**Background**

Teachers, repairers and small design offices want to take a 3D printer to the customer or the classroom. Desktop machines that print in melted plastic filament are too bulky to carry with a laptop. We are a small precision-metalwork shop and sell through specialist dealers, who demonstrate machines on the counter and do first-line repairs. We need a portable desktop 3D printer that folds for carrying.

**Goals**

- Print PLA parts up to 160 x 120 x 110 mm at 80 mm/s, with the nozzle at up to 230 °C.
- Carry a solid print of that full size, 26 N.
- Fold to no more than 360 x 320 x 100 mm, leads included.
- Weigh no more than 3.5 kg without its adapter.
- Fold and unfold by hand, without tools. It must lock in both positions, and nothing may drop when let go halfway.
- Lay a 0.3 mm first layer after unfolding, without being levelled again.
- Work without a computer, from a memory card, with a four-line text display whose standard module is 98 x 60 mm.

**Constraints**

- Volume: 300 a year.
- Works cost: €450 at most, for a dealer price near €1,100.
- No moulds or press dies can be paid for at this volume. One fitter builds each machine at a bench with hand tools.
- Supply: a bought 12 V, 72 W adapter with a 5.5 x 2.1 mm plug. No mains voltage inside.
- Filament: 1.75 mm.
- If the power fails, the print head must not sink into the print.
- A hung controller or a shorted heater switch must not let the heater run away.
- Use is indoors, on an ordinary table.

---

## What the brief asks of the structure

The print is the heaviest load: 2.1 litres of PLA at 1.25 kg/l is 2.6 kg, or 26 N. It is better left standing still. The folded height of 100 mm is the tightest size, because the display module alone stands 60 mm high and sets the height of the base. The first layer of 0.3 mm sets the stiffness and the play allowed in the fold.

## Keeping the folded height under 100

| Choice | Option | At the brief's limits | Result |
|---|---|---|---|
| Frame | Closed frame round the print | 110 of print plus a 78 high head is 188 | too high |
| | Moving bed, gantry folded onto it | 60 display, 13 guide block, 37 head: 110 | too high |
| | Fixed deck, column behind, cantilever arm | column can lie beside the base | chosen |
| Fold | Backwards | the arm, over 200 long, ends upright | too high |
| | Forwards onto the deck | 72 base plus 68 column: 140 | too high |
| | Sideways, behind the base | 70 wide column beside a 72 high base | chosen |
| Lift | Belt | arm and head, about 0.7 kg, fall without power | rejected |
| | Screw, 8 mm with 2 mm lead | lead angle 5°, friction angle about 12°: holds itself | chosen |

The base is 232 x 174 x 72. The column travels along X behind it, the arm climbs the column and the head runs along the arm. Column width plus X travel equals the base width: 70 + 162 = 232.

## A fold that locks itself and opens only when parked

The column foot is a slit collar on an 18 mm stainless pivot, 38 above the table. Folded, the column's side lies 3 above the table.

About 1.35 kg at roughly 120 mm gives 1.6 N m of weight torque. Disc springs close the collar with 1000 N; with friction of 0.14 that drags with about 2 x 1000 x 0.14 x 0.009 = 2.5 N m. The column should therefore stay where it is let go. The drag screw runs through a groove in the pivot, so the foot cannot slide off.

A sprung bolt with a 9 mm collar drops into a notch in the foot's rim at both ends. Its tip stops 0.5 short of the bulkhead, so it can be pushed free only where it finds the park hole, 60 from the left end of travel. There the nozzle, swinging on a radius of 147, clears the deck's edge by about 7. Parking further right would only widen the folded machine.

A set screw in the foot presses on the bolt's stem and takes up the notch's play. The bolt can still tilt in its 8 long bore: 0.04 of play there becomes 0.04 x (1 + 2 x 9.5 / 8) = 0.14 at the screw. The screw stands 16.5 to the side of the pivot, so the column may lean by 0.008 rad. The nozzle is only 10.5 to the side of the pivot axis, so its height changes by 0.09 at most.

## Driving the axes

| Axis | Moved, estimated | Needed at 3 m/s² or against weight | Motor limit | Rated |
|---|---|---|---|---|
| X | 1.52 kg | 4.6 N plus drag | 0.28 N m / 6.37 mm = 44 N | 30 N |
| Y | 0.26 kg | 0.8 N plus drag | 0.14 N m / 5.09 mm = 27 N | 19 N |
| Z | 0.69 kg | 6.8 N | 2π x 0.3 x 0.14 / 0.002 = 130 N | 90 N |
| Feed | filament | to be tested | 0.14 N m / 3.5 mm = 40 N | 28 N |

No axis needs a gearbox: 80 mm/s is 2 turns a second at X and 2.5 at Y. Y, Z and feed share one 35 mm motor type, which saves cost and dealer stock.

X runs on a 12 mm profile rail with a long block; Y and Z have 9 mm rails. With the head right forward, the arm loads the Z block with about 0.8 N m, small against such a block's rating of well over 10 N m.

## Holding the first layer

The arm is a stock 30 x 15 x 3 angle with a 200 mm steel rail on it. The head's 2.6 N, 149 in front of the root, bends rail and angle by 2.6 x 149³ / (3 x 4.9 x 10⁷) = 0.06 mm.

The arm pivots on a dowel. A levelling screw 42 behind it turns the arm by 0.12 over the Y travel for a twelfth of a turn, and four side screws lock it.

The deck is 2.5 mm sheet. Taken as a strip 150 wide and simply supported over 232, it sinks 0.4 mm under 26 N spread over the middle 160. The rear bulkhead and bent sides reduce that.

## Heat, supply and leads

The heat break's neck is 2.8 outside, 2 inside and 3 long. At 180 °C difference it passes 16 x 3.0 x 10⁻⁶ x 180 / 0.003 = 2.9 W into a finned sink. A 25 mm fan blows through twelve gaps, 192 mm² in all.

Heater 40 W, motors 18 W, fan 1 W and electronics about 3 W make 62 W. A second switch in the heater's supply conducts only while the controller arms it and a separate comparator reads under 275 °C.

The comparator has a thermistor of its own, behind the heater cartridge. A single one that slipped out of the block would read cold to controller and comparator alike, and the heater could start a fire. The second makes the block 26 long, where one would need 22. Each thermistor's two cores, 0.7 thick, are twisted into one lead 1.4 across; four single leads of 1.4 would want a cable duct 2.8 wider.

Leads roll in a cable chain on the floor for X, pass under the foot, bow behind the column for Z and hang beside the arm for Y.

## Pieces without moulds

| Pieces | Material | Process and what it asks |
|---|---|---|
| Base shell, floor, column wall, head bracket, shims | 5052-H32 sheet | laser and brake; holes near bends drilled afterwards |
| Rail supports, carriages, foot, coupling, belt clamp, heat sink | 6061-T6 | milled; inside corners to suit the cutter |
| Arm | 6063-T6 angle | sawn, then milled |
| Pivot, fold bolt | stainless 303 | turned |
| Knob; lever bush | 6061-T6; brass | turned |
| Heater block | brass | milled |
| Head housing, feed lever, belt holder, cable duct, chain anchor | PA12 | printed in powder; seats and ducts in one piece |
| Front panel, cheek | acrylic | laser cut; the front panel then drilled and tapped |
| Screw guide | acetal | milled |
| Feed and bolt springs | spring steel | coiled |
| Controller, panel board | FR4 | circuit boards |

Rails, motors, screw, belts, pulleys, heat break, nozzle, heater cartridge, thermistor, display and switches are bought.

## Wired in the open

X drive, column and floor with the controller join into one chassis. The fitter lays and plugs the column's leads before the shell is on. Socket and switch go into the shell and are plugged in with the chassis drawn out; it then slides in from the rear. Shims of 0.2 to 1 under its legs bring it up to the deck. The front panel and the feet go on last. A dealer reaches the electronics the same way in reverse, but leaves the glued feet on.

## Check against the brief

| Target | Verdict |
|---|---|
| 160 x 120 x 110 print | travel met: 162 x 122 x 111 between stops; not met at the rear, where the head's leads hang below the nozzle and rub on the print; to be tested with them above the arm |
| 80 mm/s | forces suffice; print quality to be tested |
| 26 N print | met for strength: about 6 N/mm² in the deck against a yield near 190; deck sinks 0.4 at most, whose effect on the print is to be tested |
| Folded 360 x 320 x 100 | about 325 x 284 x 90, the height over the Z lead loop, with the head's lead loop pressed aside; the 90 holds if the Z loop turns on two quarter circles of 44, but bowing freely it stands near 99, so it is to be measured and held down if it passes 100; not met as drawn, where the head's loop reaches about 11 below the table; to be tested with that loop above the arm |
| 3.5 kg | met on the estimate of 3.0 kg; to be weighed |
| Folds by hand, locks, does not drop | locks at both ends; drag to be tested |
| First layer after unfolding | to be tested, deck flatness included |
| 230 °C nozzle | to be tested |
| Card and display, no computer | card slot, display and knob provided; firmware to be tested |
| 12 V, 72 W, no mains inside | met: about 62 W |
| Head stays up without power | expected from the screw's friction; to be tested with the screw greased |
| No heater runaway | cut-out with its own thermistor provided for a hung controller, a shorted switch or a controller's thermistor that slips out; to be tested |
| €450 | not costed; to be priced at 300 a year before release; served by stock angle, bent sheet, shared motors and an unheated deck |
| No moulds or press dies | met |
| 1.75 mm filament | met: the heat break's bore is 2.0 |
| One fitter with hand tools | to be tested |
| Indoors, on an ordinary table | not shown: the column stands behind the rear feet, so the balance has to be worked out, upright and folded |

What remains open:

- The arm must be at the top before folding. The controller's park move is meant to see to that, but no part enforces it, and a low nozzle would hit the deck's edge. A catch that holds the fold bolt until the arm is up has still to be designed.
- With the arm low, the Z lead loop sweeps about 70 past the column's left side. The instructions must ask for that room.
- The head's lead loop hangs below the nozzle near the rear of the deck, so it rubs on the deck or on a print there. Folded, it would reach below the table and is pressed aside. Before the machine is released, the loop must be carried above the arm, clear of the column's top and within the folded size. Its path and length over the head's 122 of travel have still to be worked out, and the model doesn't have the raised loop yet.
- There is no bed probe, emergency button or thermal fuse on the heater block. If the comparator's thermistor slips out, the printer goes on working and nothing shows that the cut-out is lost. The circuit must be changed so that the controller reads this thermistor too and stops the heater when the two disagree.

design.py (build123d, millimetres) builds the pieces and their assembly, and ends with product, the parts list, where each made piece names the folder of its shop programs. Its other words: bodies: what moves as one, the first standing still; joins: how the copies of a body hold; joints: a tree, each at 0 in the pose drawn; after: joints that move first; flexible: thin and springy; stops: copies that meet at the end of a range; couples: gears, screws, belts and cables; followers: pushed along until they touch; springs: their two ends; cables: drawn only; order: each copy with the way it comes from, and how far; show: about six seconds of the product at work; carries: the load of its use; yearly: how many are made in a year; spec: the ratings, loads, sizes and flows of such a product; drives: what moves each axis; tools: tool points with their payload; unit: two parts of one bought reducer or screw; tolerances: datums, sizes and fits that matter, by piece. Part 1 of 4:

FILE: design.py
"""Folding desktop 3D printer: a column travels behind a box base and carries a cantilever arm with a direct-drive head."""
import math
from collections import namedtuple
from functools import cache

from build123d import *


LEFT, RIGHT, FRONT, REAR, DOWN, UP = (-1, 0, 0), (1, 0, 0), (0, -1, 0), (0, 1, 0), (0, 0, -1), (0, 0, 1)
TAP_DRILL = {2: 1.6, 2.5: 2.05, 3: 2.5, 4: 3.3, 5: 4.2, 6: 5.0}
PITCH = {2: 0.4, 2.5: 0.45, 3: 0.5, 4: 0.7, 5: 0.8, 6: 1.0}
CLEAR, LOOSE_M3 = {2: 2.4, 2.5: 2.9, 3: 3.4, 4: 4.5, 5: 5.5}, 3.8
DRILL_POINT, LEAD_IN = 118, 0.4
COUNTERBORE, COUNTERSINK = {3: 6, 4: 8, 5: 9.5}, {2.5: 5.6, 3: 6.72}
MILL_R, BIG_MILL_R = 3.2, 5.5  # inside corners, for cutters of 6 and 10

# A set of like holes. kind: "through", "blind", "tapped" (through), "blind tapped" or "reamed" (through); bore: (diameter, depth) of a counterbore.
Holes = namedtuple("Holes", "name at way d depth kind bore sink", defaults=("through", None, 0))

# ---------------------------------------------------------------- travel, and where the axes stand
X_TRAVEL, Y_TRAVEL, Z_TRAVEL = 162, 122, 111  # stop to stop: a print of 160 x 120 x 110 and room to home
X_NOW, Y_NOW, Z_NOW = 66, 49, 78.5  # from the left end, from the front end, above the deck
FOLD_ANGLE, X_PARK = 90, 60  # the column folds only where it is parked, so far from the left end

# ---------------------------------------------------------------- standard parts
Motor = namedtuple("Motor", "side length square shaft front rear rotor thread")
NEMA14 = Motor(side=35.2, length=26, square=26, shaft=15, front=7.5, rear=8, rotor=19, thread=4)
NEMA17 = Motor(side=42.3, length=34, square=31, shaft=20, front=8, rear=10, rotor=25, thread=4.5)
PILOT_D, PILOT_H, SHAFT_D, SHAFT_FLAT, MOTOR_PLUG = 22, 2, 5, 2, 4
PILOT_BORE = 22.2
Guide = namedtuple("Guide", "rail_w rail_h pitch sunk width height gap length across along thread")
MGN9C = Guide(rail_w=9, rail_h=6.5, pitch=20, sunk=3.5, width=20, height=10, gap=2, length=28.9, across=15, along=10, thread=3)
MGN9H = MGN9C._replace(length=40, along=16)
MGN12H = Guide(rail_w=12, rail_h=8, pitch=25, sunk=4.5, width=27, height=13, gap=3, length=45.4, across=20, along=20, thread=3.5)
BELT_W, BELT_T, BELT_PITCH, TOOTH_W, TOOTH_H = 6, 0.63, 2, 1.1, 0.8  # GT2; a belt is drawn as its back, without the teeth
X_BELT_L, Y_BELT_L = 428, 392  # endless
Pulley = namedtuple("Pulley", "teeth r flange")
GT2_16, GT2_20 = Pulley(16, 4.8, 13), Pulley(20, 6.1, 16)
PULLEY_HUB, PULLEY_FACE, PULLEY_RIM, IDLER_W = 7, 7, 0.75, 10
SCREW_D, SCREW_ROOT, SCREW_LEAD = 8, 6.2, 2  # Tr8x2; it is drawn with square flanks, and its nut with a plain bore
NUT_FLANGE, NUT_FLANGE_T, NUT_BODY, NUT_H, NUT_SPIGOT, NUT_CIRCLE = 22, 3.5, 10.2, 13.5, 1.5, 16
SWITCH_L, SWITCH_H, SWITCH_T, SWITCH_HOLES, SWITCH_HOLE_DROP = 12.8, 6.5, 5.8, 6.5, 5  # D2F microswitch
PLUNGER_OFF, PLUNGER_H, SWITCH_SPARE = 2, 1, 0.2
SWITCH_SLOT, SWITCH_SET = 2.5, 0.75  # a switch slides so far each way, and is set to trip 0.3 before its axis meets the stop
DOWEL_D, DOWEL_L, DOWEL_SUNK, X_DOWEL_L, DOWEL_GRIP = 4, 16, 7.5, 20, 0.03  # m6 pins in holes reamed under size
PIN_D, PIN_L, ROLLER_PIN_L = 3, 10, 16  # dowels that locate, and the pinch roller's axle
SPRING_PIN_D, SPRING_PIN_L, SPRING_PIN_SUNK = 3, 8, 6  # ISO 8752
WASHER_T, NUT_T, LOCK_NUT_T = 0.5, 2.4, 4  # M3
INSERT_HOLE, INSERT_L = 4, 4  # M3 heat-set insert
CLIP_BORE, CLIP_T, CLIP_W, CLIP_REACH = 8, 1.2, 8, 10  # P-clip
CLIP_R, TIE_W, TIE_T = CLIP_BORE / 2 + CLIP_T, 2.5, 1
CHAIN_T, CHAIN_W, CHAIN_BORE, CHAIN_R, CHAIN_PITCH, CHAIN_LINKS = 10, 20, (7, 15), 18, 16.7, 10  # cable chain 7 x 15
CHAIN_END_L, CHAIN_SCREW_X, CHAIN_SCREW_Z, CHAIN_WALL, PILOT_HOLE = 16, 11, 4.5, 5.5, 1.7  # its end brackets, on tapping screws
DISC_D, DISC_BORE, DISC_T, DISC_STACK, DRAG_WASHER_T = 12, 5.2, 0.6, 2.6, 1  # DIN 2093 disc springs: two nested pairs, 3.1 high when free
# The leads to the column: diameter, colour and place in the round bundle, in the order in which they lie side by side in the fork.
WIRES = {"feed motor": (2.8, "#6f7fa8", (-1.7, 1.7)), "Y motor": (2.6, "#1d4f86", (-2.3, -1)), "Z motor": (2.6, "black", (2.5, -0.3)), "Z switch": (1.8, "black", (0.4, 2.8)),
         "Y switch": (1.8, "black", (0.6, 0.9)), "heater 1": (1.8, "#e8607a", (2.1, 2)), "heater 2": (1.8, "#e8607a", (-0.8, -2.8)), "thermistor 1": (1.4, "white", (0.8, -3)),
         "thermistor 2": (1.4, "white", (-0.2, -0.5)), "fan 1": (1.4, "#f0d4dc", (2.1, -2.3)), "fan 2": (1.4, "white", (0.8, -1.5))}
LCD_BOARD, LCD_HOLES, LCD_BEZEL, LCD_DEPTH = (98, 60), (93, 55), (97, 40), 9.5  # 2004 character display
BOARD_T = 1.6
FAN, FAN_T, FAN_HOLES, FAN_SUNK = 25, 10, 20, 1.7
ROLLER_D, ROLLER_RING, ROLLER_W = 10, 5.2, 4  # bearing 623
WHEEL_D, WHEEL_ROOT, WHEEL_L, WHEEL_GROOVE_Z = 9, 7, 11, 8.25  # MK8 drive wheel

# ---------------------------------------------------------------- base: origin under the middle of the front face
FEET_D, FEET_H = 10, 2
BASE_W, BASE_D, BASE_H, SHEET, BEND_R, LIP = 232, 174, 72, 2.5, 2.5, 38.5
INNER_X, INNER_Z = BASE_W / 2 - SHEET, BASE_H - SHEET
FEET_AT = [(s * 100, y, 0) for s in (-1, 1) for y in (16, BASE_D - 6)]
PANEL_T, PANEL_PLAY = 8, 0.3
WINDOW, WINDOW_AT, WINDOW_R = (77, 28), (-48.5, 34.5), 1.5
DISPLAY_AT = (WINDOW_AT[0], WINDOW_AT[1] + 0.3)  # its lower screws clear the floor
KNOB_AT, KNOB_D, KNOB_L, KNOB_GAP, KNOB_EDGE = (25, 36.5), 15, 10.5, 1, 0.5  # the gap takes the 0.5 stroke of the push switch
KNOB_HOLE, KNOB_BORE, KNOB_SCREW_Z = 6.1, 7.7, 3.5
ENCODER_SHAFT_D, ENCODER_FLAT, ENCODER_BODY, ENCODER_REACH, ENCODER_LUGS, ENCODER_LUG_HOLE = 6, 1.5, 6.5, 26.5, 11.2, 2.6  # EC11
PANEL_SCREW_Z, PANEL_SCREW_X = 54, 86
FLOOR_T, FLOOR_W = 1.5, BASE_W - 2 * (SHEET + BEND_R)
FLOOR_TOP = SHEET + FLOOR_T
FLOOR_NUTS = [(s * 90, y) for y in (28, 98) for s in (-1, 1)]
FLOOR_TAB_W, FLOOR_TAB_TOP, FLOOR_TAB_SCREW_Z, RELIEF_W, RELIEF_L = 10, 20, 14, 3, 5
CHAIN_Y, CHAIN_Z, CHAIN_FIXED_X, CHAIN_MOVING_X = 112, FLOOR_TOP + 1 + CHAIN_W / 2, -22, 7  # its fixed run, and its two pivots on floor and carriage
FLOOR_CLIP, ANCHOR_SCREWS = (-54, CHAIN_Y - 2 + CLIP_REACH, FLOOR_TOP), [(CHAIN_FIXED_X - CHAIN_SCREW_X + s * 6, CHAIN_Y + 15) for s in (-1, 1)]
VENT, VENTS_AT, VENT_PITCH, VENT_COUNT = (4, 44), (-38, 70), 10, 8
CLINCH_HOLE, STANDOFF_L = 4.2, 8
CONTROLLER_X, CONTROLLER_D, CONTROLLER_AT = (-22, 120), 80, (-91, 24, SHEET + STANDOFF_L)  # its left edge is 0.5 from the wall
CONTROLLER_HOLES = [(x, y) for x in (CONTROLLER_X[0] + 7, CONTROLLER_X[1] - 4.5) for y in (4.5, CONTROLLER_D - 4.5)]
BOARD_HOLE, BOARD_R = 3.2, 2
USB_Y, CARD_Y = 18, 44  # on the controller; the latched SD card stands 2.5 out of the wall
POWER_PITCH, FAN_PITCH = 5, 2  # XT30 and JST PH plugs
PLUGS = {"power": (-14.5, 66), "heater": (20, 74), "Z motor": (42, 75), "Y motor": (60, 75), "feed motor": (78, 75), "X motor": (96, 75),
         "fan": (115, 63), "X switch": (115, 48), "thermistor": (115, 39), "cut-out": (115, 56), "Y switch": (115, 30), "Z switch": (115, 21), "display": (56, 6), "panel": (98, 5)}
PORTS = [(CONTROLLER_AT[1] + USB_Y, 17.7, 14, 13), (CONTROLLER_AT[1] + CARD_Y, 13.6, 26, 3.6)]  # y, z, width, height in the left wall
JACK_AT, JACK_HOLE, JACK_L, ROCKER_AT, ROCKER_HOLE = (132, 46), 8.2, 13, (104, 46), (19.2, 12.9)
PANEL_BOARD, PANEL_BOARD_SHIFT = (54, 44), 10
PANEL_BOARD_HOLES = [(PANEL_BOARD_SHIFT + s * 22.5, t * 17.5) for s in (-1, 1) for t in (-1, 1)]
PANEL_PLUG = (PANEL_BOARD_SHIFT + 2, -17)
SPACER_D, SPACER_L = 5.5, 10

SUPPORT_Y, SUPPORT_T, SUPPORT_W = 155, 8, 226
SUPPORT_BACK, SUPPORT_MID = SUPPORT_Y + SUPPORT_T, SUPPORT_Y + SUPPORT_T / 2
ARCH_X, ARCH_Z, LEG_SCREWS = 96, 16, (-102, 102)
SHIM_W, SHIM_L, SHIM_T = 14, 12, 0.5
LEG_LOW = SHEET + SHIM_T
SUPPORT_WINDOWS = [(-86, -12, 36, 54), (12, 62, 36, 54)]  # below the fold bolt's track
X_RAIL_L, X_RAIL_Z, X_RAIL_PINS, PIN_PROUD = 207, 23, 60, 2.2
X_RAIL_HOLES = [(k - 3.5) * MGN12H.pitch for k in range(8)]
X_BELT_Z, X_MOTOR_X, X_BELT_Y, TAKE_UP = 47, 90.5, SUPPORT_BACK + IDLER_W / 2, 1
X_IDLER_X = X_MOTOR_X - (X_BELT_L - GT2_20.teeth * BELT_PITCH) / 2
X_STOP = X_TRAVEL / 2 + MGN12H.length / 2 + DOWEL_D / 2

# ---------------------------------------------------------------- X carriage and column: origin on the fold axis, at the carriage's rear face
CARRIAGE_T, CARRIAGE_W, CARRIAGE_LOW, CARRIAGE_HIGH, X_BLOCK_PINS = 8, 46, -31.5, 28.5, 16
FORK_W, FORK_Z, FORK_SQUEEZE, LANE_SCREW_X = 28, -27.5, 0.15, 18.5
LANE_W, LANE_T, LANE_SIDE, LANE_FRONT, LANE_FLANGE_T, LANE_RIB = 22.4, 1.5, 3, -28.5, 2.5, 3
HOOD_L, HOOD_TOP, HOOD_SLIT, LANE_ARM_T = 9, -21.3, 3.2, 3.2
PIVOT_Z = BASE_H / 2
X_BLOCK_Z = X_RAIL_Z - PIVOT_Z
HOLDER_X, HOLDER_W, HOLDER_D, HOLDER_LOW, HOLDER_HIGH, HOLDER_SCREWS = -6.5, 14, 12, 8, 31, (12.5, 23.5)
HOLDER_SLOT, HOLDER_GAP, HOLDER_TEETH, INSERT_DEPTH = 7.3, 0.9, 6, 6.5
PIVOT_D, PIVOT_PLAY, PIVOT_L, SPIGOT_D, SPIGOT_L, PIVOT_SEAT, PIVOT_KEY, PIVOT_KEY_L = 18, 0.04, 21, 8, 1.5, 12, 6.5, 4
PINCH_Y, PINCH_Z, GROOVE_W, GROOVE_D = 12, -10.5, 5.4, 15.6
COLUMN_W, COLUMN_FRONT, COLUMN_BACK, COLUMN_TOP, CAP_LIP = 70, 4, 72, 198, 23.5
WALL_X = COLUMN_W / 2 - SHEET
CAP_SCOOP_W, CAP_SCOOP = 57, 13
CAP_SCREW_IN, CAP_SCREW_Z = 8, 181
FOOT_LOW, FOOT_SHELF, FOOT_TOP, FOOT_BACK, COLLAR_L, COLLAR_X, FOOT_WALL, SLIT = -16, 3, 14, 68, 22, 11.5, -18.5, 3
BOLT_AT, BOLT_D, BOLT_PROUD, BOLT_STROKE, BOLT_PLAY = (16.5, 22.5), 9, 5, 5.3, 0.04
STEM_D, STEM_L, TIP_D, TIP_GAP, PARK_HOLE = 5, 12, 4, 0.5, 4.5
TIP_L = MGN12H.height - TIP_GAP
BOLT_SPRING_D, BOLT_SPRING_WIRE, BOLT_SPRING_COILS, BOLT_SPRING_FREE, BOLT_SPRING_L = 5.5, 0.5, 6, 14, 10.5
RIM_R, RIM_T, RIM_FLANK, RIM_FILLET, NOTCH_D, FOLDED_NOTCH = 25.1, 6.5, 50, 2.1, 9.1, 2
STOP_SCREW_Y, STOP_SCREW_L, BOLT_CASE_LOW = 9.5, 16, 19.5
FOOT_NOSE = (22, 14)  # the shelf is cut back to clear the harness as the column folds
SCREW_Y = 44
Z_BAR_T, Z_BAR_W, Z_BAR_TOP, Z_BAR_SUNK = 8, 18, 187, 1
Z_SEAT, Z_BAR_FRONT = -WALL_X + Z_BAR_T, SCREW_Y - MGN9H.rail_w / 2
Z_BAR_MID, FOOT_LEFT = Z_BAR_FRONT + Z_BAR_W / 2, Z_SEAT - Z_BAR_SUNK
Z_BAR_SCREWS, WALL_SCREWS, WALL_SCREW_Y = (-10, 8), (43, 103, 163), 53
Z_RAIL_L = 165
Z_RAIL_LOW = Z_BAR_TOP - Z_RAIL_L
Z_RAIL_HOLES = [33 + k * MGN9H.pitch for k in range(8)]
CHEEK_T, CHEEK_TOP, CHEEK_SHOULDER, CHEEK_R, CHEEK_WAIST, WAIST_TOP, WAIST_LOW, WAIST_R = 3, 193, 129, 30, 43, 88, 28, 45
CHEEK_TOE, CHEEK_SCREWS = (24, 9), (40, 58)
CHEEK_X = WALL_X - CHEEK_T
SHELF_MID = (FOOT_SHELF + FOOT_TOP) / 2
FOOT_CLIP, FOOT_CLIP_STAND = (0, FOOT_BACK, SHELF_MID), SPACER_L  # on its spacer the clip holds the Z loop 7 clear of the wall's rear edge
COUPLING, COUPLING_L, COUPLING_LOW, COUPLING_SOCKET = 14, 18, 8.5, 8
SCREW_LOW, SCREW_L = COUPLING_LOW + COUPLING_L - COUPLING_SOCKET, 174
GUIDE_T, GUIDE_PAD_T, GUIDE_FRONT, GUIDE_RIGHT, GUIDE_BORE = 6, 8, 36, 9, 8.6

# ---------------------------------------------------------------- arm: origin on the Y motor's axis, in the plane of the belt
ARM_X, ARM_Y = 14, 14  # from the fold axis
ANGLE_W, ANGLE_H, ANGLE_T = 15, 30, 3
WEB_OUT, ARM_TOP, ARM_TIP, ARM_BACK, FLANGE_BACK = 8, 10, -186, 46, 15
WEB_IN, ARM_UNDER, ARM_LOW = WEB_OUT - ANGLE_T, ARM_TOP - ANGLE_T, ARM_TOP - ANGLE_H
WEB_LOW, LOBE_LOW, LOBE_END, LOBE_RUN_OUT, ROOT_FRONT = 4, -5, -175, -151, -21.5
Y_IDLER_Y, Y_RAIL_L, Y_RAIL_X = -(Y_BELT_L - GT2_16.teeth * BELT_PITCH) / 2, 200, WEB_OUT - MGN9C.rail_w / 2
Y_RAIL_HOLES = [ARM_TIP + (k + 0.5) * MGN9C.pitch for k in range(10)]
LIFT_LEFT = Z_SEAT + MGN9H.height - ARM_X
LIFT_LOW, LIFT_TOP, LIFT_STEP, LIFT_BACK, LIFT_FRONT = -20, 13, 18.5, 46, -17.5
LIFT_CLIP, LIFT_CLIP_STAND = (FOOT_CLIP[0] - ARM_X, LIFT_BACK, 5), FOOT_BACK + FOOT_CLIP_STAND - ARM_Y - LIFT_BACK  # plumb over the foot's clip
BLOCK_GROOVE, BLOCK_GROOVE_D, FLANGE_GAP = MGN9H.width + 0.1, 2, 0.5
ARM_PIVOT, JACK_SCREW_AT, JACK_SCREW_L, EAR_W, EAR_LOW, EAR_OUT, ARM_TAIL_TOP = (0, -14), (7, 42), 10, 8, 6, 10.5, 4.5
Y_MOTOR_X, PLATE_X, PLATE_TOP, PLATE_BACK, TAB_LOW, TAB_TOP, TAB_BACK = -13.5, -9, 17.5, 16, 11, 30, -17.5
PULLEY_ROOM, CHANNEL_IN, CHANNEL_OUT, CHANNEL_X, CHANNEL_BACK, CHANNEL_R = 17, 3.5, 7.5, -4, 8, 1.9
NUT_AT, Z_BLOCK_Z = (-ARM_X, SCREW_Y - ARM_Y), -7.5
Z_SWITCH_X, Z_SWITCH_FACE = -22, -22.5

# ---------------------------------------------------------------- head: origin on the feed motor's axis, at the bracket's left face
HEAD_X, HEAD_FRONT_END, HEAD_Z = -13, -166.5, 42.5  # from the arm's origin
BRACKET_T, BRACKET_W, BRACKET_TOP, BRACKET_SPAN, FLANGE_W, FLANGE_LOW, TAIL_W = SHEET, 37, 18, 31, 21, -30, 10
SHELF_Z = ARM_TOP + MGN9C.height - HEAD_Z
TAIL_Z, TAIL_END = -GT2_16.r - BELT_T - HEAD_Z, 0.5
TAB_FRONT = HEAD_FRONT_END + Y_TRAVEL + BRACKET_W / 2
CLAMP_H, CLAMP_SCREWS, CLAMP_STEP, CLAMP_GAP, CLAMP_END, NOSE_W = 6, (3, 7.3), 9.6, 0.5, 17, 7
NOSE_Y = Y_IDLER_Y + 5.5 / 2 - HEAD_FRONT_END
FILAMENT, TIP_Z = (-11.5, 4.3), -56
SINK_X, SINK_FRONT, SINK_BACK, SINK_LOW, SINK_TOP, SPINE_W = -24, 0, 17.5, -35, -7, 8
FIN_GAP, FIN_PITCH, FIN_LOW, FIN_COUNT = 2, 2.8, -32, 6
SINK_PIN, SINK_SCREW, SINK_SCREW_SEAT, SINK_LOCK_Z, HOUSING_SCREW = (3.5, -14.5), (NEMA14.square / 2, -NEMA14.square / 2), -14, -28, (3.5, -10)
HOT_W, HOT_FRONT, HOT_BACK, HOT_LOW, HOT_H = 16, -5, 21, -50.5, 11.5
HEATER_D, HEATER_L, HEATER_AT, SENSOR_D, SENSOR_L, SENSORS_AT = 6, 20, (12, -43.5), 3, 18, ((-2, -45), (18, -45))  # the controller's thermistor and the comparator's
NOZZLE_THREAD, BREAK_L, BREAK_D, BREAK_THREAD, NECK_D, NECK_L, BREAK_MOUTH = 7, 36, 5.96, 4.7, 2.8, 3, 5
NOZZLE_GAP = 0.5  # the nozzle seals on the heat break, so its hexagon stays off the block
HOUSING_X, HOUSING_SPLIT, HOUSING_FRONT, HOUSING_BACK, HOUSING_LOW, HOUSING_TOP, HOUSING_EDGE = -27, -11, -17.5, 18.5, -38, 19.5, 0.8
LEDGE_Z, LEDGE_Y, BROW_Y, ROOF_T, CHIN_SETBACK = 4.5, -7, 1, 1.7, 2
CROWN_Y, CROWN_D, CROWN_FLAT, CROWN_H = 10, 16, 9, 2
GUARD_T, GUARD_TOP, GUARD_FOOT, GUARD_PEAK = 2, 14.5, -10, -4
DUCT_D, DUCT_TOP, DUCT_LOW, DUCT_BACK, HOUSING_PLAY = 22, -6, -34, SINK_FRONT - 0.3, 0.4
PLENUM_FRONT, PLENUM_RIGHT, PLENUM_LOW, PLENUM_TOP, PEG_D, PEG_L = -2.8, -1.6, -32.8, -8, 5.7, 3
FAN_AT, FAN_PLAY = (-13, -19), 0.4
FAN_WINDOW = (-12, -26, 7, 8)  # y, z, width, height: it passes the fan's plug
TIE_Y, TIE_BACK, TIE_Z = 15.5, 22.3, -1
FEED_ROOM_X, FEED_ROOM_TOP, HUB_ROOM_Y, INLET_W = -21.2, 9, 7.2, 5.2
LEVER_PIVOT, LEVER_X, LEVER_T, LEVER_R, LEVER_END, LEVER_UNDER, LEVER_SWING = (NEMA14.square / 2, NEMA14.square / 2), -2, 5.8, 4.2, -15, 9, 8
HUB_L, HUB_BORE, ROLLER_BOSS, ROLLER_ROOM, ROLLER_PLAY = 16.3, 5, 4, 0.5, 0.15
ROLLER_Y = (WHEEL_D + ROLLER_D) / 2
BUSH_D, BUSH_COLLAR, BUSH_COLLAR_L, BUSH_L = HUB_BORE - 0.06, 7, 1.8, 18.5
SPRING_D, SPRING_WIRE, SPRING_COILS, SPRING_FREE, SPRING_L, SPRING_AT = 6, 0.8, 9, 20.5, 14.5, (LEVER_X - LEVER_T / 2, -10.5)
TOWER_BACK, SPRING_GROOVE, LEVER_TIP, LEVER_PLAY = -6.2, 0.8, 4, 0.3
SPRING_SEAT = LEVER_UNDER + SPRING_GROOVE - SPRING_L
TOWER_TOP = LEVER_PIVOT[1] + (LEVER_END - LEVER_PIVOT[0]) * math.sin(math.radians(LEVER_SWING)) + (LEVER_UNDER - LEVER_PIVOT[1]) * math.cos(math.radians(LEVER_SWING))

# ---------------------------------------------------------------- the links in the product
BASE = Pos(0, 0, FEET_H)
COLUMN = BASE * Pos(X_NOW - X_TRAVEL / 2, SUPPORT_BACK + MGN12H.height + CARRIAGE_T, PIVOT_Z)
ARM_Z = BASE_H - PIVOT_Z + Z_NOW - TIP_Z - HEAD_Z
ARM = COLUMN * Pos(ARM_X, ARM_Y, ARM_Z)
HEAD = ARM * Pos(HEAD_X, HEAD_FRONT_END + Y_NOW, HEAD_Z)


# ================================================================ sketches and features
def corners(points):
    """The lines and arcs of an outline whose corners are (u, v) or (u, v, radius): (start, end) or (start, middle, end)."""
    turns = []
    for before, here, after in zip(points[-1:] + points[:-1], points, points[1:] + points[:1]):
        p, r = Vector(*here[:2]), here[2] if len(here) > 2 else 0
        a, b = (Vector(*before[:2]) - p).normalized(), (Vector(*after[:2]) - p).normalized()
        half = math.acos(a.dot(b)) / 2
        turns.append((p + a * (r / math.tan(half)), p + (a + b).normalized() * (r / math.sin(half) - r), p + b * (r / math.tan(half))) if r else (p,))
    steps = []
    for here, after in zip(turns, turns[1:] + turns[:1]):
        steps += [here] * (len(here) == 3) + [(here[-1], after[0])] * ((after[0] - here[-1]).length > 1e-6)
    return steps


def outline(points):
    return Face(Wire([Edge.make_line(*s) if len(s) == 2 else Edge.make_three_point_arc(*s) for s in corners(points)]))


def oblong(u0, u1, v0, v1, r=0):
    return [(u0, v0, r), (u1, v0, r), (u1, v1, r), (u0, v1, r)]


def centred(u, v, w, h, r=0):
    return oblong(u - w / 2, u + w / 2, v - h / 2, v + h / 2, r)


def slot(u, v, d, play):
    """A hole of diameter d, drawn out by play each way along u."""
    return centred(u, v, d + 2 * play, d, d / 2)


def mirrored(half):
    """A whole outline from its right half."""
    return half + [(-p[0], *p[1:]) for p in reversed(half)]


def square(u, v, w, h):
    return [(u + s * w / 2, v + t * h / 2) for s in (-1, 1) for t in (-1, 1)]


def view(axis, at=0):
    """The sketch plane across an axis: (y, z) across x, (x, z) across y, (x, y) across z."""
    return {"x": Plane.YZ.offset(at), "y": Plane.XZ.offset(-at), "z": Plane.XY.offset(at)}[axis]


def prism(points, axis, start, end, mode=Mode.ADD):
    extrude(view(axis, start) * outline(points), amount=end - start, dir={"x": RIGHT, "y": REAR, "z": UP}[axis], mode=mode)


def rod(u, v, d, axis, start, end, mode=Mode.ADD):
    prism_face = Face(Wire.make_circle(d / 2, Plane((u, v, 0))))
    extrude(view(axis, start) * prism_face, amount=end - start, dir={"x": RIGHT, "y": REAR, "z": UP}[axis], mode=mode)


def turned(profile, mode=Mode.ADD):
    """Revolves (radius, z) corners about z."""
    revolve(Plane.XZ * outline(profile), Axis.Z, mode=mode)


def bore(name, at, way, d, depth, kind="through"):
    """A hole that locates something, with its lead-in."""
    return Holes(name, at, way, d, depth, kind, sink=d + 2 * LEAD_IN)


def drilled_depth(h):
    return h.depth + 2 * PITCH[h.d] if h.kind == "blind tapped" else h.depth


def holes(*sets):
    for h in sets:
        r = h.d / 2
        mouth = [(h.bore[0] / 2, 0), (h.bore[0] / 2, -h.bore[1]), (r, -h.bore[1])] if h.bore else [(h.sink / 2, 0), (r, r - h.sink / 2)] if h.sink else [(r, 0)]
        core = TAP_DRILL[h.d] / 2 if h.kind == "blind tapped" else r
        run_out = [(core, -h.depth), (core, -drilled_depth(h))] if h.kind == "blind tapped" else []
        point = core / math.tan(math.radians(DRILL_POINT / 2)) if h.kind.startswith("blind") else 0
        tool = Solid.revolve(Plane.XZ * outline([(0, 0), *mouth, (r, -h.depth), *run_out, (0, -drilled_depth(h) - point)]), 360, Axis.Z)
        with Locations(*[Plane(p, z_dir=-Vector(h.way)) for p in h.at]):
            add(tool, mode=Mode.SUBTRACT)


def folded(path, t, r):
    """The section of a sheet that lies to the left of the path; bends have the inner radius r."""
    pts = [Vector(*p) for p in path]
    ways = [(b - a).normalized() for a, b in zip(pts, pts[1:])]
    lefts = [Vector(-w.Y, w.X) * t for w in ways]
    near, far = [path[0]], [tuple(pts[0] + lefts[0])[:2]]
    for k, p in enumerate(pts[1:-1]):
        turns_left = ways[k].cross(ways[k + 1]).Z > 0
        near.append((p.X, p.Y, r + t * turns_left))
        far.append((*tuple(p + lefts[k] + lefts[k + 1])[:2], r + t * (not turns_left)))
    return near + [path[-1], tuple(pts[-1] + lefts[-1])[:2]] + far[::-1]


def seat(frame, at, z=UP, x=None):
    """A place on a link: the piece's origin at a point, its z and x along the given ways."""
    return frame * Plane(at, z_dir=z, x_dir=x).location


def screwed(frame, h, sunk=None):
    """The places of the screws in a set of holes; sunk: how far their heads bear below the holes' mouths."""
    sunk = (h.bore[1] if h.bore else 0) if sunk is None else sunk
    return [seat(frame, Vector(p) + Vector(h.way) * sunk, -Vector(h.way)) for p in h.at]


# ================================================================ base
SHELL_PATH = [(BASE_W / 2 - LIP, 0), (BASE_W / 2, 0), (BASE_W / 2, BASE_H), (-BASE_W / 2, BASE_H), (-BASE_W / 2, 0), (LIP - BASE_W / 2, 0)]
SHELL_OPENINGS = [centred(*p, 1.5) for p in PORTS] + [centred(*ROCKER_AT, *ROCKER_HOLE, 0.3)]
DECK_HOLE = Holes("deck screw", [(0, SUPPORT_MID, BASE_H)], DOWN, CLEAR[3], SHEET, sink=COUNTERSINK[3])
LEG_HOLES = Holes("leg screws", [(x, SUPPORT_MID, 0) for x in LEG_SCREWS], UP, CLEAR[3], SHEET, sink=COUNTERSINK[3])
FLOOR_HOLES = Holes("floor screws", [(*p, 0) for p in FLOOR_NUTS], UP, CLEAR[3], SHEET, sink=COUNTERSINK[3])
PANEL_SIDE_HOLES = [Holes("panel screw", [(s * BASE_W / 2, PANEL_T / 2, PANEL_SCREW_Z)], (-s, 0, 0), CLEAR[2.5], SHEET, sink=COUNTERSINK[2.5]) for s in (-1, 1)]
PANEL_LIP_HOLES = Holes("panel screws", [(s * PANEL_SCREW_X, PANEL_T / 2, 0) for s in (-1, 1)], UP, CLEAR[2.5], SHEET, sink=COUNTERSINK[2.5])
SHELL_HOLES = [DECK_HOLE, LEG_HOLES, FLOOR_HOLES, *PANEL_SIDE_HOLES, PANEL_LIP_HOLES]


def make_base_shell():
    with BuildPart() as shell:
        prism(folded(SHELL_PATH, SHEET, BEND_R), "y", 0, BASE_D)
        for opening in SHELL_OPENINGS:
            prism(opening, "x", -BASE_W / 2, -INNER_X, Mode.SUBTRACT)
        rod(*JACK_AT, JACK_HOLE, "x", -BASE_W / 2, -INNER_X, Mode.SUBTRACT)
        holes(*SHELL_HOLES)
    return shell.part


FLOOR_FRONT, FLOOR_BACK, FLOOR_TAB_X = PANEL_T + 0.5, SUPPORT_Y - 1, FLOOR_W / 2 - FLOOR_TAB_W
FLOOR_VENTS = [centred(VENTS_AT[0] + (k - (VENT_COUNT - 1) / 2) * VENT_PITCH, VENTS_AT[1], *VENT, VENT[0] / 2) for k in range(VENT_COUNT)]
STANDOFFS = [(CONTROLLER_AT[0] + x, CONTROLLER_AT[1] + y) for x, y in CONTROLLER_HOLES]
FLOOR_TAB_SCREWS = [(s * (FLOOR_TAB_X + FLOOR_TAB_W / 2), FLOOR_TAB_SCREW_Z) for s in (-1, 1)]
CLINCH_HOLES = Holes("clinch nuts and standoffs", [(*p, FLOOR_T) for p in [*FLOOR_NUTS, FLOOR_CLIP[:2], *ANCHOR_SCREWS, *STANDOFFS]], DOWN, CLINCH_HOLE, FLOOR_T)
FLOOR_TAB_HOLES = Holes("clinch nuts of the tabs", [(x, SUPPORT_Y, z - SHEET) for x, z in FLOOR_TAB_SCREWS], FRONT, CLINCH_HOLE, FLOOR_T)


def floor_outline(tab_end):
    """The floor from above, with its two tabs lying flat as far as tab_end."""
    relief = FLOOR_BACK - RELIEF_L
    return mirrored([(FLOOR_W / 2, FLOOR_FRONT, 2), (FLOOR_W / 2, tab_end), (FLOOR_TAB_X, tab_end), (FLOOR_TAB_X, relief, 1), (FLOOR_TAB_X - RELIEF_W, relief, 1), (FLOOR_TAB_X - RELIEF_W, FLOOR_BACK, 2)])


def make_floor():
    """Screwed to the X rail support by two tabs, it makes one chassis with controller and column, which is wired outside and slides into the shell from the rear."""
    with BuildPart() as floor:
        prism(floor_outline(SUPPORT_Y - 2 * FLOOR_T), "z", 0, FLOOR_T)
        for s in (-1, 1):
            prism(folded([(FLOOR_BACK - RELIEF_L, 0), (SUPPORT_Y, 0), (SUPPORT_Y, FLOOR_TAB_TOP - SHEET)], FLOOR_T, FLOOR_T), "x", *sorted((s * FLOOR_TAB_X, s * FLOOR_W / 2)))
        for vent in FLOOR_VENTS:
            prism(vent, "z", 0, FLOOR_T, Mode.SUBTRACT)
        holes(CLINCH_HOLES, FLOOR_TAB_HOLES)
    return floor.part


def chain_screws(x, y, z, way):
    """The holes in the wall that takes a chain's end bracket, whose pivot is at x, y, z."""
    return Holes("chain screws", [(x - CHAIN_SCREW_X, y + way[1] * CHAIN_T / 2, z + s * CHAIN_SCREW_Z) for s in (-1, 1)], way, PILOT_HOLE, CHAIN_WALL)


ANCHOR_W, ANCHOR_D, ANCHOR_T = 20, 15, 2 * CLIP_T
ANCHOR_HOLES = Holes("floor screws", [(*p, FLOOR_TOP + ANCHOR_T) for p in ANCHOR_SCREWS], DOWN, CLEAR[3], ANCHOR_T)
ANCHOR_CHAIN_HOLES = chain_screws(CHAIN_FIXED_X, CHAIN_Y, CHAIN_Z, REAR)


def make_chain_anchor():
    """Holds the fixed end of the cable chain, which lies on its side."""
    face, middle, top, foot = CHAIN_Y + CHAIN_T / 2, CHAIN_FIXED_X - CHAIN_SCREW_X, CHAIN_Z + CHAIN_W / 2, FLOOR_TOP + ANCHOR_T
    with BuildPart() as anchor:
        prism([(face, FLOOR_TOP), (face + ANCHOR_D, FLOOR_TOP), (face + ANCHOR_D, foot), (face + CHAIN_WALL, foot, 1), (face + CHAIN_WALL, top, 1), (face, top)], "x", middle - ANCHOR_W / 2, middle + ANCHOR_W / 2)
        holes(ANCHOR_HOLES, ANCHOR_CHAIN_HOLES)
    return anchor.part


PANEL_X, PANEL_TONGUE = INNER_X - PANEL_PLAY, BASE_W / 2 - LIP - 0.3
PANEL_OUTLINE = mirrored([(PANEL_TONGUE, 0.2), (PANEL_TONGUE, SHEET), (PANEL_X, SHEET, BEND_R), (PANEL_X, INNER_Z - PANEL_PLAY, BEND_R)])
PANEL_WINDOW = centred(*WINDOW_AT, *WINDOW, WINDOW_R)
ENCODER_HOLE = 8
DISPLAY_POSTS = square(*DISPLAY_AT, *LCD_HOLES)
PANEL_BOARD_POSTS = [(KNOB_AT[0] + x, KNOB_AT[1] + z) for x, z in PANEL_BOARD_HOLES]
POST_HOLES = Holes("inserts for display and panel board", [(x, PANEL_T, z) for x, z in DISPLAY_POSTS + PANEL_BOARD_POSTS], FRONT, INSERT_HOLE, 5.2, "blind")
PANEL_HOLES = [POST_HOLES, *[Holes("side screw", [(s * PANEL_X, PANEL_T / 2, PANEL_SCREW_Z)], (-s, 0, 0), 2.5, 8.5, "blind tapped") for s in (-1, 1)],
               Holes("lip screws", [(s * PANEL_SCREW_X, PANEL_T / 2, SHEET) for s in (-1, 1)], UP, 2.5, 8.5, "blind tapped")]


def make_front_panel():
    with BuildPart() as panel:
        prism(PANEL_OUTLINE, "y", 0, PANEL_T)
        prism(PANEL_WINDOW, "y", 0, PANEL_T, Mode.SUBTRACT)
        rod(*KNOB_AT, ENCODER_HOLE, "y", 0, PANEL_T, Mode.SUBTRACT)
        holes(*PANEL_HOLES)
    return panel.part


KNOB_PROFILE = [(0, 0), (KNOB_D / 2 - KNOB_EDGE, 0), (KNOB_D / 2, KNOB_EDGE), (KNOB_D / 2, KNOB_L - KNOB_EDGE), (KNOB_D / 2 - KNOB_EDGE, KNOB_L), (0, KNOB_L)]
KNOB_SCREW = Holes("set screw", [(KNOB_D / 2, 0, KNOB_SCREW_Z)], LEFT, 3, KNOB_D / 2 - 1.5, "tapped")


def make_knob():
    with BuildPart() as knob:
        turned(KNOB_PROFILE)
        holes(bore("shaft", [(0, 0, 0)], UP, KNOB_HOLE, KNOB_BORE, "blind"), KNOB_SCREW)
    return knob.part


def board(points, screws, *more):
    with BuildPart() as pcb:
        prism(points, "z", 0, BOARD_T)
        holes(Holes("screws", [(*p, BOARD_T) for p in screws], DOWN, BOARD_HOLE, BOARD_T), *more)
    return pcb.part


CONTROLLER_OUTLINE, PANEL_BOARD_OUTLINE = oblong(*CONTROLLER_X, 0, CONTROLLER_D, BOARD_R), centred(PANEL_BOARD_SHIFT, 0, *PANEL_BOARD, BOARD_R)


def make_controller():
    return board(CONTROLLER_OUTLINE, CONTROLLER_HOLES)


def make_panel_board():
    return board(PANEL_BOARD_OUTLINE, PANEL_BOARD_HOLES, Holes("encoder lugs", [(0, s * ENCODER_LUGS / 2, BOARD_T) for s in (-1, 1)], DOWN, ENCODER_LUG_HOLE, BOARD_T))


# ================================================================ X axis
SUPPORT_OUTLINE = mirrored([(ARCH_X, ARCH_Z, BIG_MILL_R), (ARCH_X, LEG_LOW), (SUPPORT_W / 2, LEG_LOW, 3), (SUPPORT_W / 2, INNER_Z, 3)])
SUPPORT_OPENINGS = [oblong(*w, 6) for w in SUPPORT_WINDOWS] + [slot(X_MOTOR_X, X_BELT_Z, PILOT_BORE, TAKE_UP)]
X_MOTOR_SCREWS, X_MOTOR_SUNK = square(X_MOTOR_X, X_BELT_Z, NEMA17.square, NEMA17.square), 4
X_MOTOR_SLOTS = [slot(*p, CLEAR[3], TAKE_UP) for p in X_MOTOR_SCREWS]
X_MOTOR_RECESSES = [slot(*p, COUNTERBORE[3], TAKE_UP) for p in X_MOTOR_SCREWS]
X_SWITCH_AT = (HOLDER_X - HOLDER_W / 2 - X_TRAVEL / 2 - SWITCH_SPARE, SUPPORT_BACK, 62.5)
X_RAIL_TAPS = Holes("rail screws", [(x, SUPPORT_BACK, X_RAIL_Z) for x in X_RAIL_HOLES], FRONT, 3, SUPPORT_T, "tapped")
X_STOP_HOLES = bore("stop dowels", [(s * X_STOP, SUPPORT_BACK, X_RAIL_Z) for s in (-1, 1)], FRONT, DOWEL_D - DOWEL_GRIP, SUPPORT_T, "reamed")
X_RAIL_PIN_HOLES = bore("dowels along the rail's edge", [(s * X_RAIL_PINS, SUPPORT_BACK, X_RAIL_Z + (MGN12H.rail_w + PIN_D) / 2) for s in (-1, 1)], FRONT, PIN_D - DOWEL_GRIP, SUPPORT_T, "reamed")
PARK = bore("park hole for the fold bolt", [(X_PARK - X_TRAVEL / 2 + BOLT_AT[0], SUPPORT_BACK, PIVOT_Z + BOLT_AT[1])], FRONT, PARK_HOLE, SUPPORT_T)
TAB_SCREW_HOLES = Holes("floor screws", [(x, SUPPORT_BACK, z) for x, z in FLOOR_TAB_SCREWS], FRONT, LOOSE_M3, SUPPORT_T)
X_IDLER_HOLE = Holes("idler axle", [(X_IDLER_X, SUPPORT_BACK, X_BELT_Z)], FRONT, 3, SUPPORT_T, "tapped")
X_SWITCH_SCREWS = [(X_SWITCH_AT[0] - SWITCH_HOLE_DROP, X_SWITCH_AT[2] + s * SWITCH_HOLES / 2) for s in (-1, 1)]
X_SWITCH_NUT_WAYS = [slot(*p, 4.1, 2 * SWITCH_SET) for p in X_SWITCH_SCREWS]  # they hold the M2 nuts by their flats
X_LEAD_X, X_LEAD_Z, CABLE_BUSH_D = -108, X_SWITCH_AT[2], 6
X_LEAD_HOLE = Holes("switch lead", [(X_LEAD_X, SUPPORT_BACK, X_LEAD_Z)], FRONT, CABLE_BUSH_D, SUPPORT_T)
SUPPORT_HOLES = [X_LEAD_HOLE, X_RAIL_TAPS, X_STOP_HOLES, X_RAIL_PIN_HOLES, PARK, TAB_SCREW_HOLES, X_IDLER_HOLE, Holes("deck screw", [(0, SUPPORT_MID, INNER_Z)], DOWN, 3, 7, "blind tapped"),
                 Holes("leg screws", [(x, SUPPORT_MID, LEG_LOW) for x in LEG_SCREWS], UP, 3, 7, "blind tapped")]


def make_x_rail_support():
    with BuildPart() as support:
        prism(SUPPORT_OUTLINE, "y", SUPPORT_Y, SUPPORT_BACK)
        for opening in SUPPORT_OPENINGS + X_MOTOR_SLOTS + [slot(*p, SWITCH_SLOT, SWITCH_SET) for p in X_SWITCH_SCREWS]:
            prism(opening, "y", SUPPORT_Y, SUPPORT_BACK, Mode.SUBTRACT)
        for recess in X_MOTOR_RECESSES:
            prism(recess, "y", SUPPORT_BACK - X_MOTOR_SUNK, SUPPORT_BACK, Mode.SUBTRACT)
        for way in X_SWITCH_NUT_WAYS:
            prism(way, "y", SUPPORT_Y, SUPPORT_MID, Mode.SUBTRACT)
        holes(*SUPPORT_HOLES)
    return support.part


SHIM_OUTLINE = mirrored([(CLEAR[3] / 2, CLEAR[3] / 2, CLEAR[3] / 2), (CLEAR[3] / 2, -SUPPORT_T / 2), (SHIM_W / 2, -SUPPORT_T / 2, 1), (SHIM_W / 2, SHIM_L - SUPPORT_T / 2, 1)])


def make_leg_shim():
    """Takes up the scatter of the shell's bends, so that the deck lies on the support."""
    # Its thickness is picked to suit, from 0.2 to 1; only the nominal one is drawn and cut
    with BuildPart() as shim:
        prism(SHIM_OUTLINE, "z", 0, SHIM_T)
    return shim.part


CARRIAGE_OUTLINE = mirrored([(FORK_W / 2, FORK_Z, MILL_R), (FORK_W / 2, CARRIAGE_LOW, 0.5), (CARRIAGE_W / 2, CARRIAGE_LOW, 3), (CARRIAGE_W / 2, CARRIAGE_HIGH, CARRIAGE_HIGH - BOLT_AT[1])])
X_BLOCK_HOLES = Holes("block screws", [(x, 0, z) for x, z in square(0, X_BLOCK_Z, MGN12H.along, MGN12H.across)], FRONT, CLEAR[3], CARRIAGE_T, bore=(COUNTERBORE[3], 3))
HOLDER_HOLES = Holes("belt holder screws", [(HOLDER_X, 0, z) for z in HOLDER_SCREWS], FRONT, CLEAR[3], CARRIAGE_T, bore=(COUNTERBORE[3], 3.2))
BOLT_BORE = bore("fold bolt", [(BOLT_AT[0], 0, BOLT_AT[1])], FRONT, BOLT_D, CARRIAGE_T, "reamed")
X_BLOCK_PIN_HOLES = bore("dowels along the block's edge", [(s * X_BLOCK_PINS, 0, X_BLOCK_Z + (MGN12H.width + PIN_D) / 2) for s in (-1, 1)], FRONT, PIN_D - DOWEL_GRIP, CARRIAGE_T, "reamed")
PIVOT_KEY_HOLE = bore("pivot key", [(0, 0, PIVOT_KEY)], FRONT, PIN_D - DOWEL_GRIP, CARRIAGE_T, "reamed")
LANE_TAPS = Holes("duct screws", [(s * LANE_SCREW_X, -CARRIAGE_T / 2, CARRIAGE_LOW) for s in (-1, 1)], UP, 3, 7, "blind tapped")
CARRIAGE_HOLES = [X_BLOCK_HOLES, HOLDER_HOLES, BOLT_BORE, X_BLOCK_PIN_HOLES, PIVOT_KEY_HOLE, LANE_TAPS, Holes("pivot screw", [(0, 0, 0)], FRONT, 5, CARRIAGE_T, "tapped")]
PIVOT_REGISTER = bore("pivot register", [(0, 0, 0)], FRONT, SPIGOT_D, SPIGOT_L + 0.2)


def make_x_carriage():
    with BuildPart() as carriage:
        prism(CARRIAGE_OUTLINE, "y", -CARRIAGE_T, 0)
        holes(PIVOT_REGISTER, *CARRIAGE_HOLES)
    return carriage.part


MOVING_PIVOT = (CHAIN_MOVING_X, CHAIN_Y + 2 * CHAIN_R - SUPPORT_BACK - MGN12H.height - CARRIAGE_T, CHAIN_Z - PIVOT_Z)
LANE_HOLES = Holes("screws", [(x, y, CARRIAGE_LOW - LANE_FLANGE_T) for x, y, _ in LANE_TAPS.at], UP, CLEAR[3], LANE_FLANGE_T)
LANE_CHAIN_HOLES = chain_screws(*MOVING_PIVOT, FRONT)
WIDTHS = [d for d, _, _ in WIRES.values()]
ABREAST = [sum(WIDTHS[:k]) + d / 2 - sum(WIDTHS) / 2 for k, d in enumerate(WIDTHS)]


def make_cable_duct():
    """Carries the chain's moving end and leads the harness under support and block; its stepped rib grips each lead in the carriage's fork."""
    side, sole, wall = LANE_W / 2 + LANE_T, CARRIAGE_LOW - LANE_T, MOVING_PIVOT[1] - CHAIN_T / 2
    low, high = MOVING_PIVOT[2] - CHAIN_W / 2, MOVING_PIVOT[2] + CHAIN_W / 2
    with BuildPart() as duct:
        prism(oblong(-side, side, sole, CARRIAGE_LOW + LANE_SIDE), "y", LANE_FRONT, 0)
        prism([(-side, sole), (side, sole), (side, HOOD_TOP, 2 * LANE_T), (-side, HOOD_TOP, 2 * LANE_T)], "y", LANE_FRONT, LANE_FRONT + HOOD_L)
        prism([(wall, low), (LANE_FRONT + LANE_T, low), (LANE_FRONT + LANE_T, HOOD_TOP - 2 * LANE_T), (LANE_FRONT - LANE_T, HOOD_TOP - 2 * LANE_T), (wall, high)], "x", -side, LANE_ARM_T - side)
        prism(oblong(-LANE_W / 2, LANE_W / 2, CARRIAGE_LOW, HOOD_TOP - LANE_T, LANE_T), "y", LANE_FRONT - LANE_T, 0, Mode.SUBTRACT)
        prism(centred(0, HOOD_TOP, HOOD_SLIT, 4 * LANE_T), "y", LANE_FRONT, 0, Mode.SUBTRACT)
        prism(oblong(-CARRIAGE_W / 2, CARRIAGE_W / 2, -CARRIAGE_T, 0, LANE_T), "z", CARRIAGE_LOW - LANE_FLANGE_T, CARRIAGE_LOW)
        for x, d in zip(ABREAST, WIDTHS):
            prism(centred(x, -CARRIAGE_T / 2, d, LANE_RIB), "z", CARRIAGE_LOW, FORK_Z - d + FORK_SQUEEZE)
        prism(oblong(-side, CHAIN_MOVING_X - CHAIN_T / 2, wall - CHAIN_WALL, wall, 1), "z", low, high)
        holes(LANE_HOLES, LANE_CHAIN_HOLES)
    return duct.part

def make_x_belt_holder():
    """The belt's upper run lies in a ribbed slot that is too low for a tooth to climb out. The side arm seats the fold bolt's spring and ends the bolt's stroke."""
    back, belt, left, right = -CARRIAGE_T, X_BELT_Z - PIVOT_Z + GT2_20.r, HOLDER_X - HOLDER_W / 2, HOLDER_X + HOLDER_W / 2
    with BuildPart() as holder:
        prism([(left, HOLDER_LOW, 1), (right, HOLDER_LOW, 1), (right, BOLT_CASE_LOW), (CARRIAGE_W / 2, BOLT_CASE_LOW, 1), (CARRIAGE_W / 2, HOLDER_HIGH, 3), (left, HOLDER_HIGH, 1)], "y", back - HOLDER_D, back)
        for d, depth in ((BOLT_D, BOLT_STROKE), (BOLT_SPRING_D, BOLT_SPRING_L), (TIP_D, HOLDER_D)):
            r = d / 2 + LEVER_PLAY
            prism([(BOLT_AT[0] - r, 0), (BOLT_AT[0] + r, 0), (BOLT_AT[0] + r, BOLT_AT[1] + r, r), (BOLT_AT[0] - r, BOLT_AT[1] + r, r)], "y", back - depth, back, Mode.SUBTRACT)
        slot_end = back - HOLDER_D + HOLDER_SLOT
        prism(centred(HOLDER_X, belt + HOLDER_GAP / 2, HOLDER_W, HOLDER_GAP), "y", back - HOLDER_D, slot_end, Mode.SUBTRACT)
        with BuildSketch(view("y", slot_end)):
            with Locations((HOLDER_X, belt)), GridLocations(BELT_PITCH, 0, HOLDER_TEETH, 1):
                Rectangle(TOOTH_W, 2 * TOOTH_H)
        extrude(amount=HOLDER_SLOT, mode=Mode.SUBTRACT)
        holes(Holes("inserts", [(HOLDER_X, back, z) for z in HOLDER_SCREWS], FRONT, INSERT_HOLE, INSERT_DEPTH))
    return holder.part


PIVOT_R, SPIGOT_R = (PIVOT_D - PIVOT_PLAY) / 2, (SPIGOT_D - PIVOT_PLAY) / 2
PIVOT_PROFILE = [(0, -SPIGOT_L), (SPIGOT_R - 0.3, -SPIGOT_L), (SPIGOT_R, 0.3 - SPIGOT_L), (SPIGOT_R, 0), (PIVOT_R, 0), (PIVOT_R, PINCH_Y - GROOVE_W / 2), (GROOVE_D / 2, PINCH_Y - GROOVE_W / 2),
                 (GROOVE_D / 2, PINCH_Y + GROOVE_W / 2), (PIVOT_R, PINCH_Y + GROOVE_W / 2), (PIVOT_R, PIVOT_L - 1), (PIVOT_R - 1, PIVOT_L), (0, PIVOT_L)]
PIVOT_HOLE = Holes("screw", [(0, 0, PIVOT_L)], DOWN, CLEAR[5], PIVOT_L + SPIGOT_L, bore=(COUNTERBORE[5], PIVOT_L - PIVOT_SEAT - 0.5))
PIVOT_KEY_WAY = Holes("key", [(PIVOT_KEY, 0, 0)], UP, PIN_D + 0.1, PIVOT_KEY_L + 1, "blind")


def make_pivot():
    """A dowel keys it to the carriage. The drag screw passes through its groove, so that the column cannot slide off."""
    with BuildPart() as pivot:
        turned(PIVOT_PROFILE)
        holes(PIVOT_HOLE, PIVOT_KEY_WAY)
    return pivot.part


BOLT_R, BOLT_SHOULDER = (BOLT_D - BOLT_PLAY) / 2, TIP_L + CARRIAGE_T + BOLT_PROUD
BOLT_L = BOLT_SHOULDER + STEM_L
BOLT_PROFILE = [(0, 0), (TIP_D / 2 - LEAD_IN, 0), (TIP_D / 2, LEAD_IN), (TIP_D / 2, TIP_L), (BOLT_R - 0.3, TIP_L), (BOLT_R, TIP_L + 0.3), (BOLT_R, BOLT_SHOULDER - 0.3), (BOLT_R - 0.3, BOLT_SHOULDER),
                (STEM_D / 2, BOLT_SHOULDER), (STEM_D / 2, BOLT_L - LEAD_IN), (STEM_D / 2 - LEAD_IN, BOLT_L), (0, BOLT_L)]


def make_fold_bolt():
    """Its collar locks the foot upright or folded, and its stem is push button and stop. It can be pushed only where its tip finds the park hole,
    and the tip stays in that hole, locking X, until the column is upright again."""
    with BuildPart() as bolt:
        turned(BOLT_PROFILE)
    return bolt.part


def make_bolt_spring():
    """The coil's envelope, with the column locked upright."""
    return ring(BOLT_SPRING_D - 2 * BOLT_SPRING_WIRE, BOLT_SPRING_D, 0, BOLT_SPRING_L)


# ================================================================ column
FOOT_PLAN = [(FOOT_LEFT, 0, 1), (FOOT_NOSE[0], 0, 2), (*FOOT_NOSE, 8), (CHEEK_X, CHEEK_TOE[0], 2), (CHEEK_X, FOOT_BACK, 1), (FOOT_LEFT, FOOT_BACK, 1)]
FOOT_COLLAR = [(FOOT_LEFT, 0, 1), (COLLAR_X, 0), (COLLAR_X, COLLAR_L, 1), (FOOT_WALL, COLLAR_L, BIG_MILL_R), (FOOT_WALL, FOOT_BACK), (FOOT_LEFT, FOOT_BACK, 1)]
ADJUSTER_AT = (ARM_X + Z_SWITCH_X - PLUNGER_OFF, ARM_Y + LIFT_BACK + SWITCH_T / 2)
ADJUSTER_TOP = ARM_Z - Z_NOW + Z_SWITCH_FACE - SWITCH_SPARE
Z_MOTOR_HOLES = Holes("motor screws", [(*p, FOOT_TOP) for p in square(0, SCREW_Y, NEMA14.square, NEMA14.square)], DOWN, CLEAR[3], FOOT_TOP - FOOT_SHELF, bore=(COUNTERBORE[3], 6.5))
CHEEK_TAPS = Holes("cheek screws", [(CHEEK_X, y, SHELF_MID) for y in CHEEK_SCREWS], LEFT, 3, 6, "blind tapped")
FOOT_HOLES = [Z_MOTOR_HOLES, CHEEK_TAPS, Holes("cable clip", [FOOT_CLIP], FRONT, 3, 5, "blind tapped"),
              Holes("home adjuster", [(*ADJUSTER_AT, FOOT_TOP)], DOWN, 3, FOOT_TOP - FOOT_SHELF, "tapped"),
              Holes("upright stop", [(BOLT_AT[0], STOP_SCREW_Y, FOOT_TOP)], DOWN, 4, FOOT_TOP - FOOT_SHELF, "tapped"),
              Holes("lower bar screw", [(Z_SEAT, Z_BAR_MID, Z_BAR_SCREWS[0])], RIGHT, 4, FOOT_WALL - Z_SEAT, "tapped"),
              Holes("upper bar screw", [(Z_SEAT, Z_BAR_MID, Z_BAR_SCREWS[1])], RIGHT, 4, 7.5, "blind tapped"),
              Holes("drag screw", [(FOOT_LEFT, PINCH_Y, PINCH_Z)], RIGHT, CLEAR[5], -FOOT_LEFT),
              Holes("drag screw thread", [(COLLAR_X, PINCH_Y, PINCH_Z)], LEFT, 5, COLLAR_X, "tapped")]
Z_MOTOR_PILOT = bore("motor pilot", [(0, SCREW_Y, FOOT_SHELF)], UP, PILOT_BORE, FOOT_TOP - FOOT_SHELF)
BAR_GROOVE, BORE_RUN_OUT = Z_BAR_W + 0.1, 2
RIM_SLOPE = math.radians(RIM_FLANK)
RIM_HALF = [((RIM_R - FOOT_TOP * math.cos(RIM_SLOPE)) / math.sin(RIM_SLOPE), FOOT_TOP, RIM_FILLET), (RIM_R * math.tan(RIM_SLOPE / 2), RIM_R, RIM_R)]
NOTCHES = [Holes("upright notch", [(BOLT_AT[0], 0, BOLT_AT[1])], REAR, NOTCH_D, BOLT_PROUD), Holes("folded notch", [(-BOLT_AT[1], 0, BOLT_AT[0])], REAR, NOTCH_D, FOLDED_NOTCH)]


def make_column_foot():
    """A slit collar on the pivot, with a notched rim for the fold bolt, a shelf for the Z motor and a groove that squares the Z rail support.
    Disc springs shut the greased collar with 1000 N: it drags with about 2.5 N m, against 1.6 N m from the column's weight, so the column stays where it is let go."""
    with BuildPart() as foot:
        prism(FOOT_PLAN, "z", FOOT_SHELF, FOOT_TOP)
        prism(FOOT_COLLAR, "z", FOOT_LOW, FOOT_SHELF)
        prism(mirrored([(FOOT_NOSE[0], FOOT_SHELF), (FOOT_NOSE[0], FOOT_TOP), *RIM_HALF]), "y", 0, RIM_T)
        prism(FOOT_PLAN, "z", FOOT_LOW, RIM_R, Mode.INTERSECT)
        holes(bore("pivot", [(0, 0, 0)], REAR, PIVOT_D, COLLAR_L + BORE_RUN_OUT), *NOTCHES)
        prism(centred(0, FOOT_LOW, SLIT, -FOOT_LOW * 1.5), "y", 0, COLLAR_L, Mode.SUBTRACT)
        prism(centred(FOOT_LEFT, Z_BAR_MID, 2 * Z_BAR_SUNK, BAR_GROOVE), "z", FOOT_LOW, FOOT_TOP, Mode.SUBTRACT)
        holes(Z_MOTOR_PILOT, *FOOT_HOLES)
    return foot.part


Z_BAR_OUTLINE = oblong(Z_BAR_FRONT, Z_BAR_FRONT + Z_BAR_W, FOOT_LOW, Z_BAR_TOP)
Z_RAIL_TAPS = Holes("rail screws", [(Z_SEAT, SCREW_Y, z) for z in Z_RAIL_HOLES], LEFT, 3, Z_BAR_T, "tapped")
Z_STOP_HOLE = bore("stop dowel", [(Z_SEAT, SCREW_Y, Z_RAIL_LOW - DOWEL_D / 2)], LEFT, DOWEL_D - DOWEL_GRIP, Z_BAR_T, "reamed")
Z_BAR_FOOT_HOLES = Holes("foot screws", [(-WALL_X, Z_BAR_MID, z) for z in Z_BAR_SCREWS], RIGHT, CLEAR[4], Z_BAR_T, bore=(COUNTERBORE[4], 4))
GUIDE_SCREWS = [(-WALL_X + Z_BAR_T / 2, Z_BAR_MID + s * 4) for s in (-1, 1)]
Z_BAR_HOLES = [Z_RAIL_TAPS, Z_STOP_HOLE, Z_BAR_FOOT_HOLES, Holes("wall screws", [(Z_SEAT, WALL_SCREW_Y, z) for z in WALL_SCREWS], LEFT, 3, Z_BAR_T, "tapped"),
               Holes("guide screws", [(*p, Z_BAR_TOP) for p in GUIDE_SCREWS], DOWN, 3, 7, "blind tapped")]
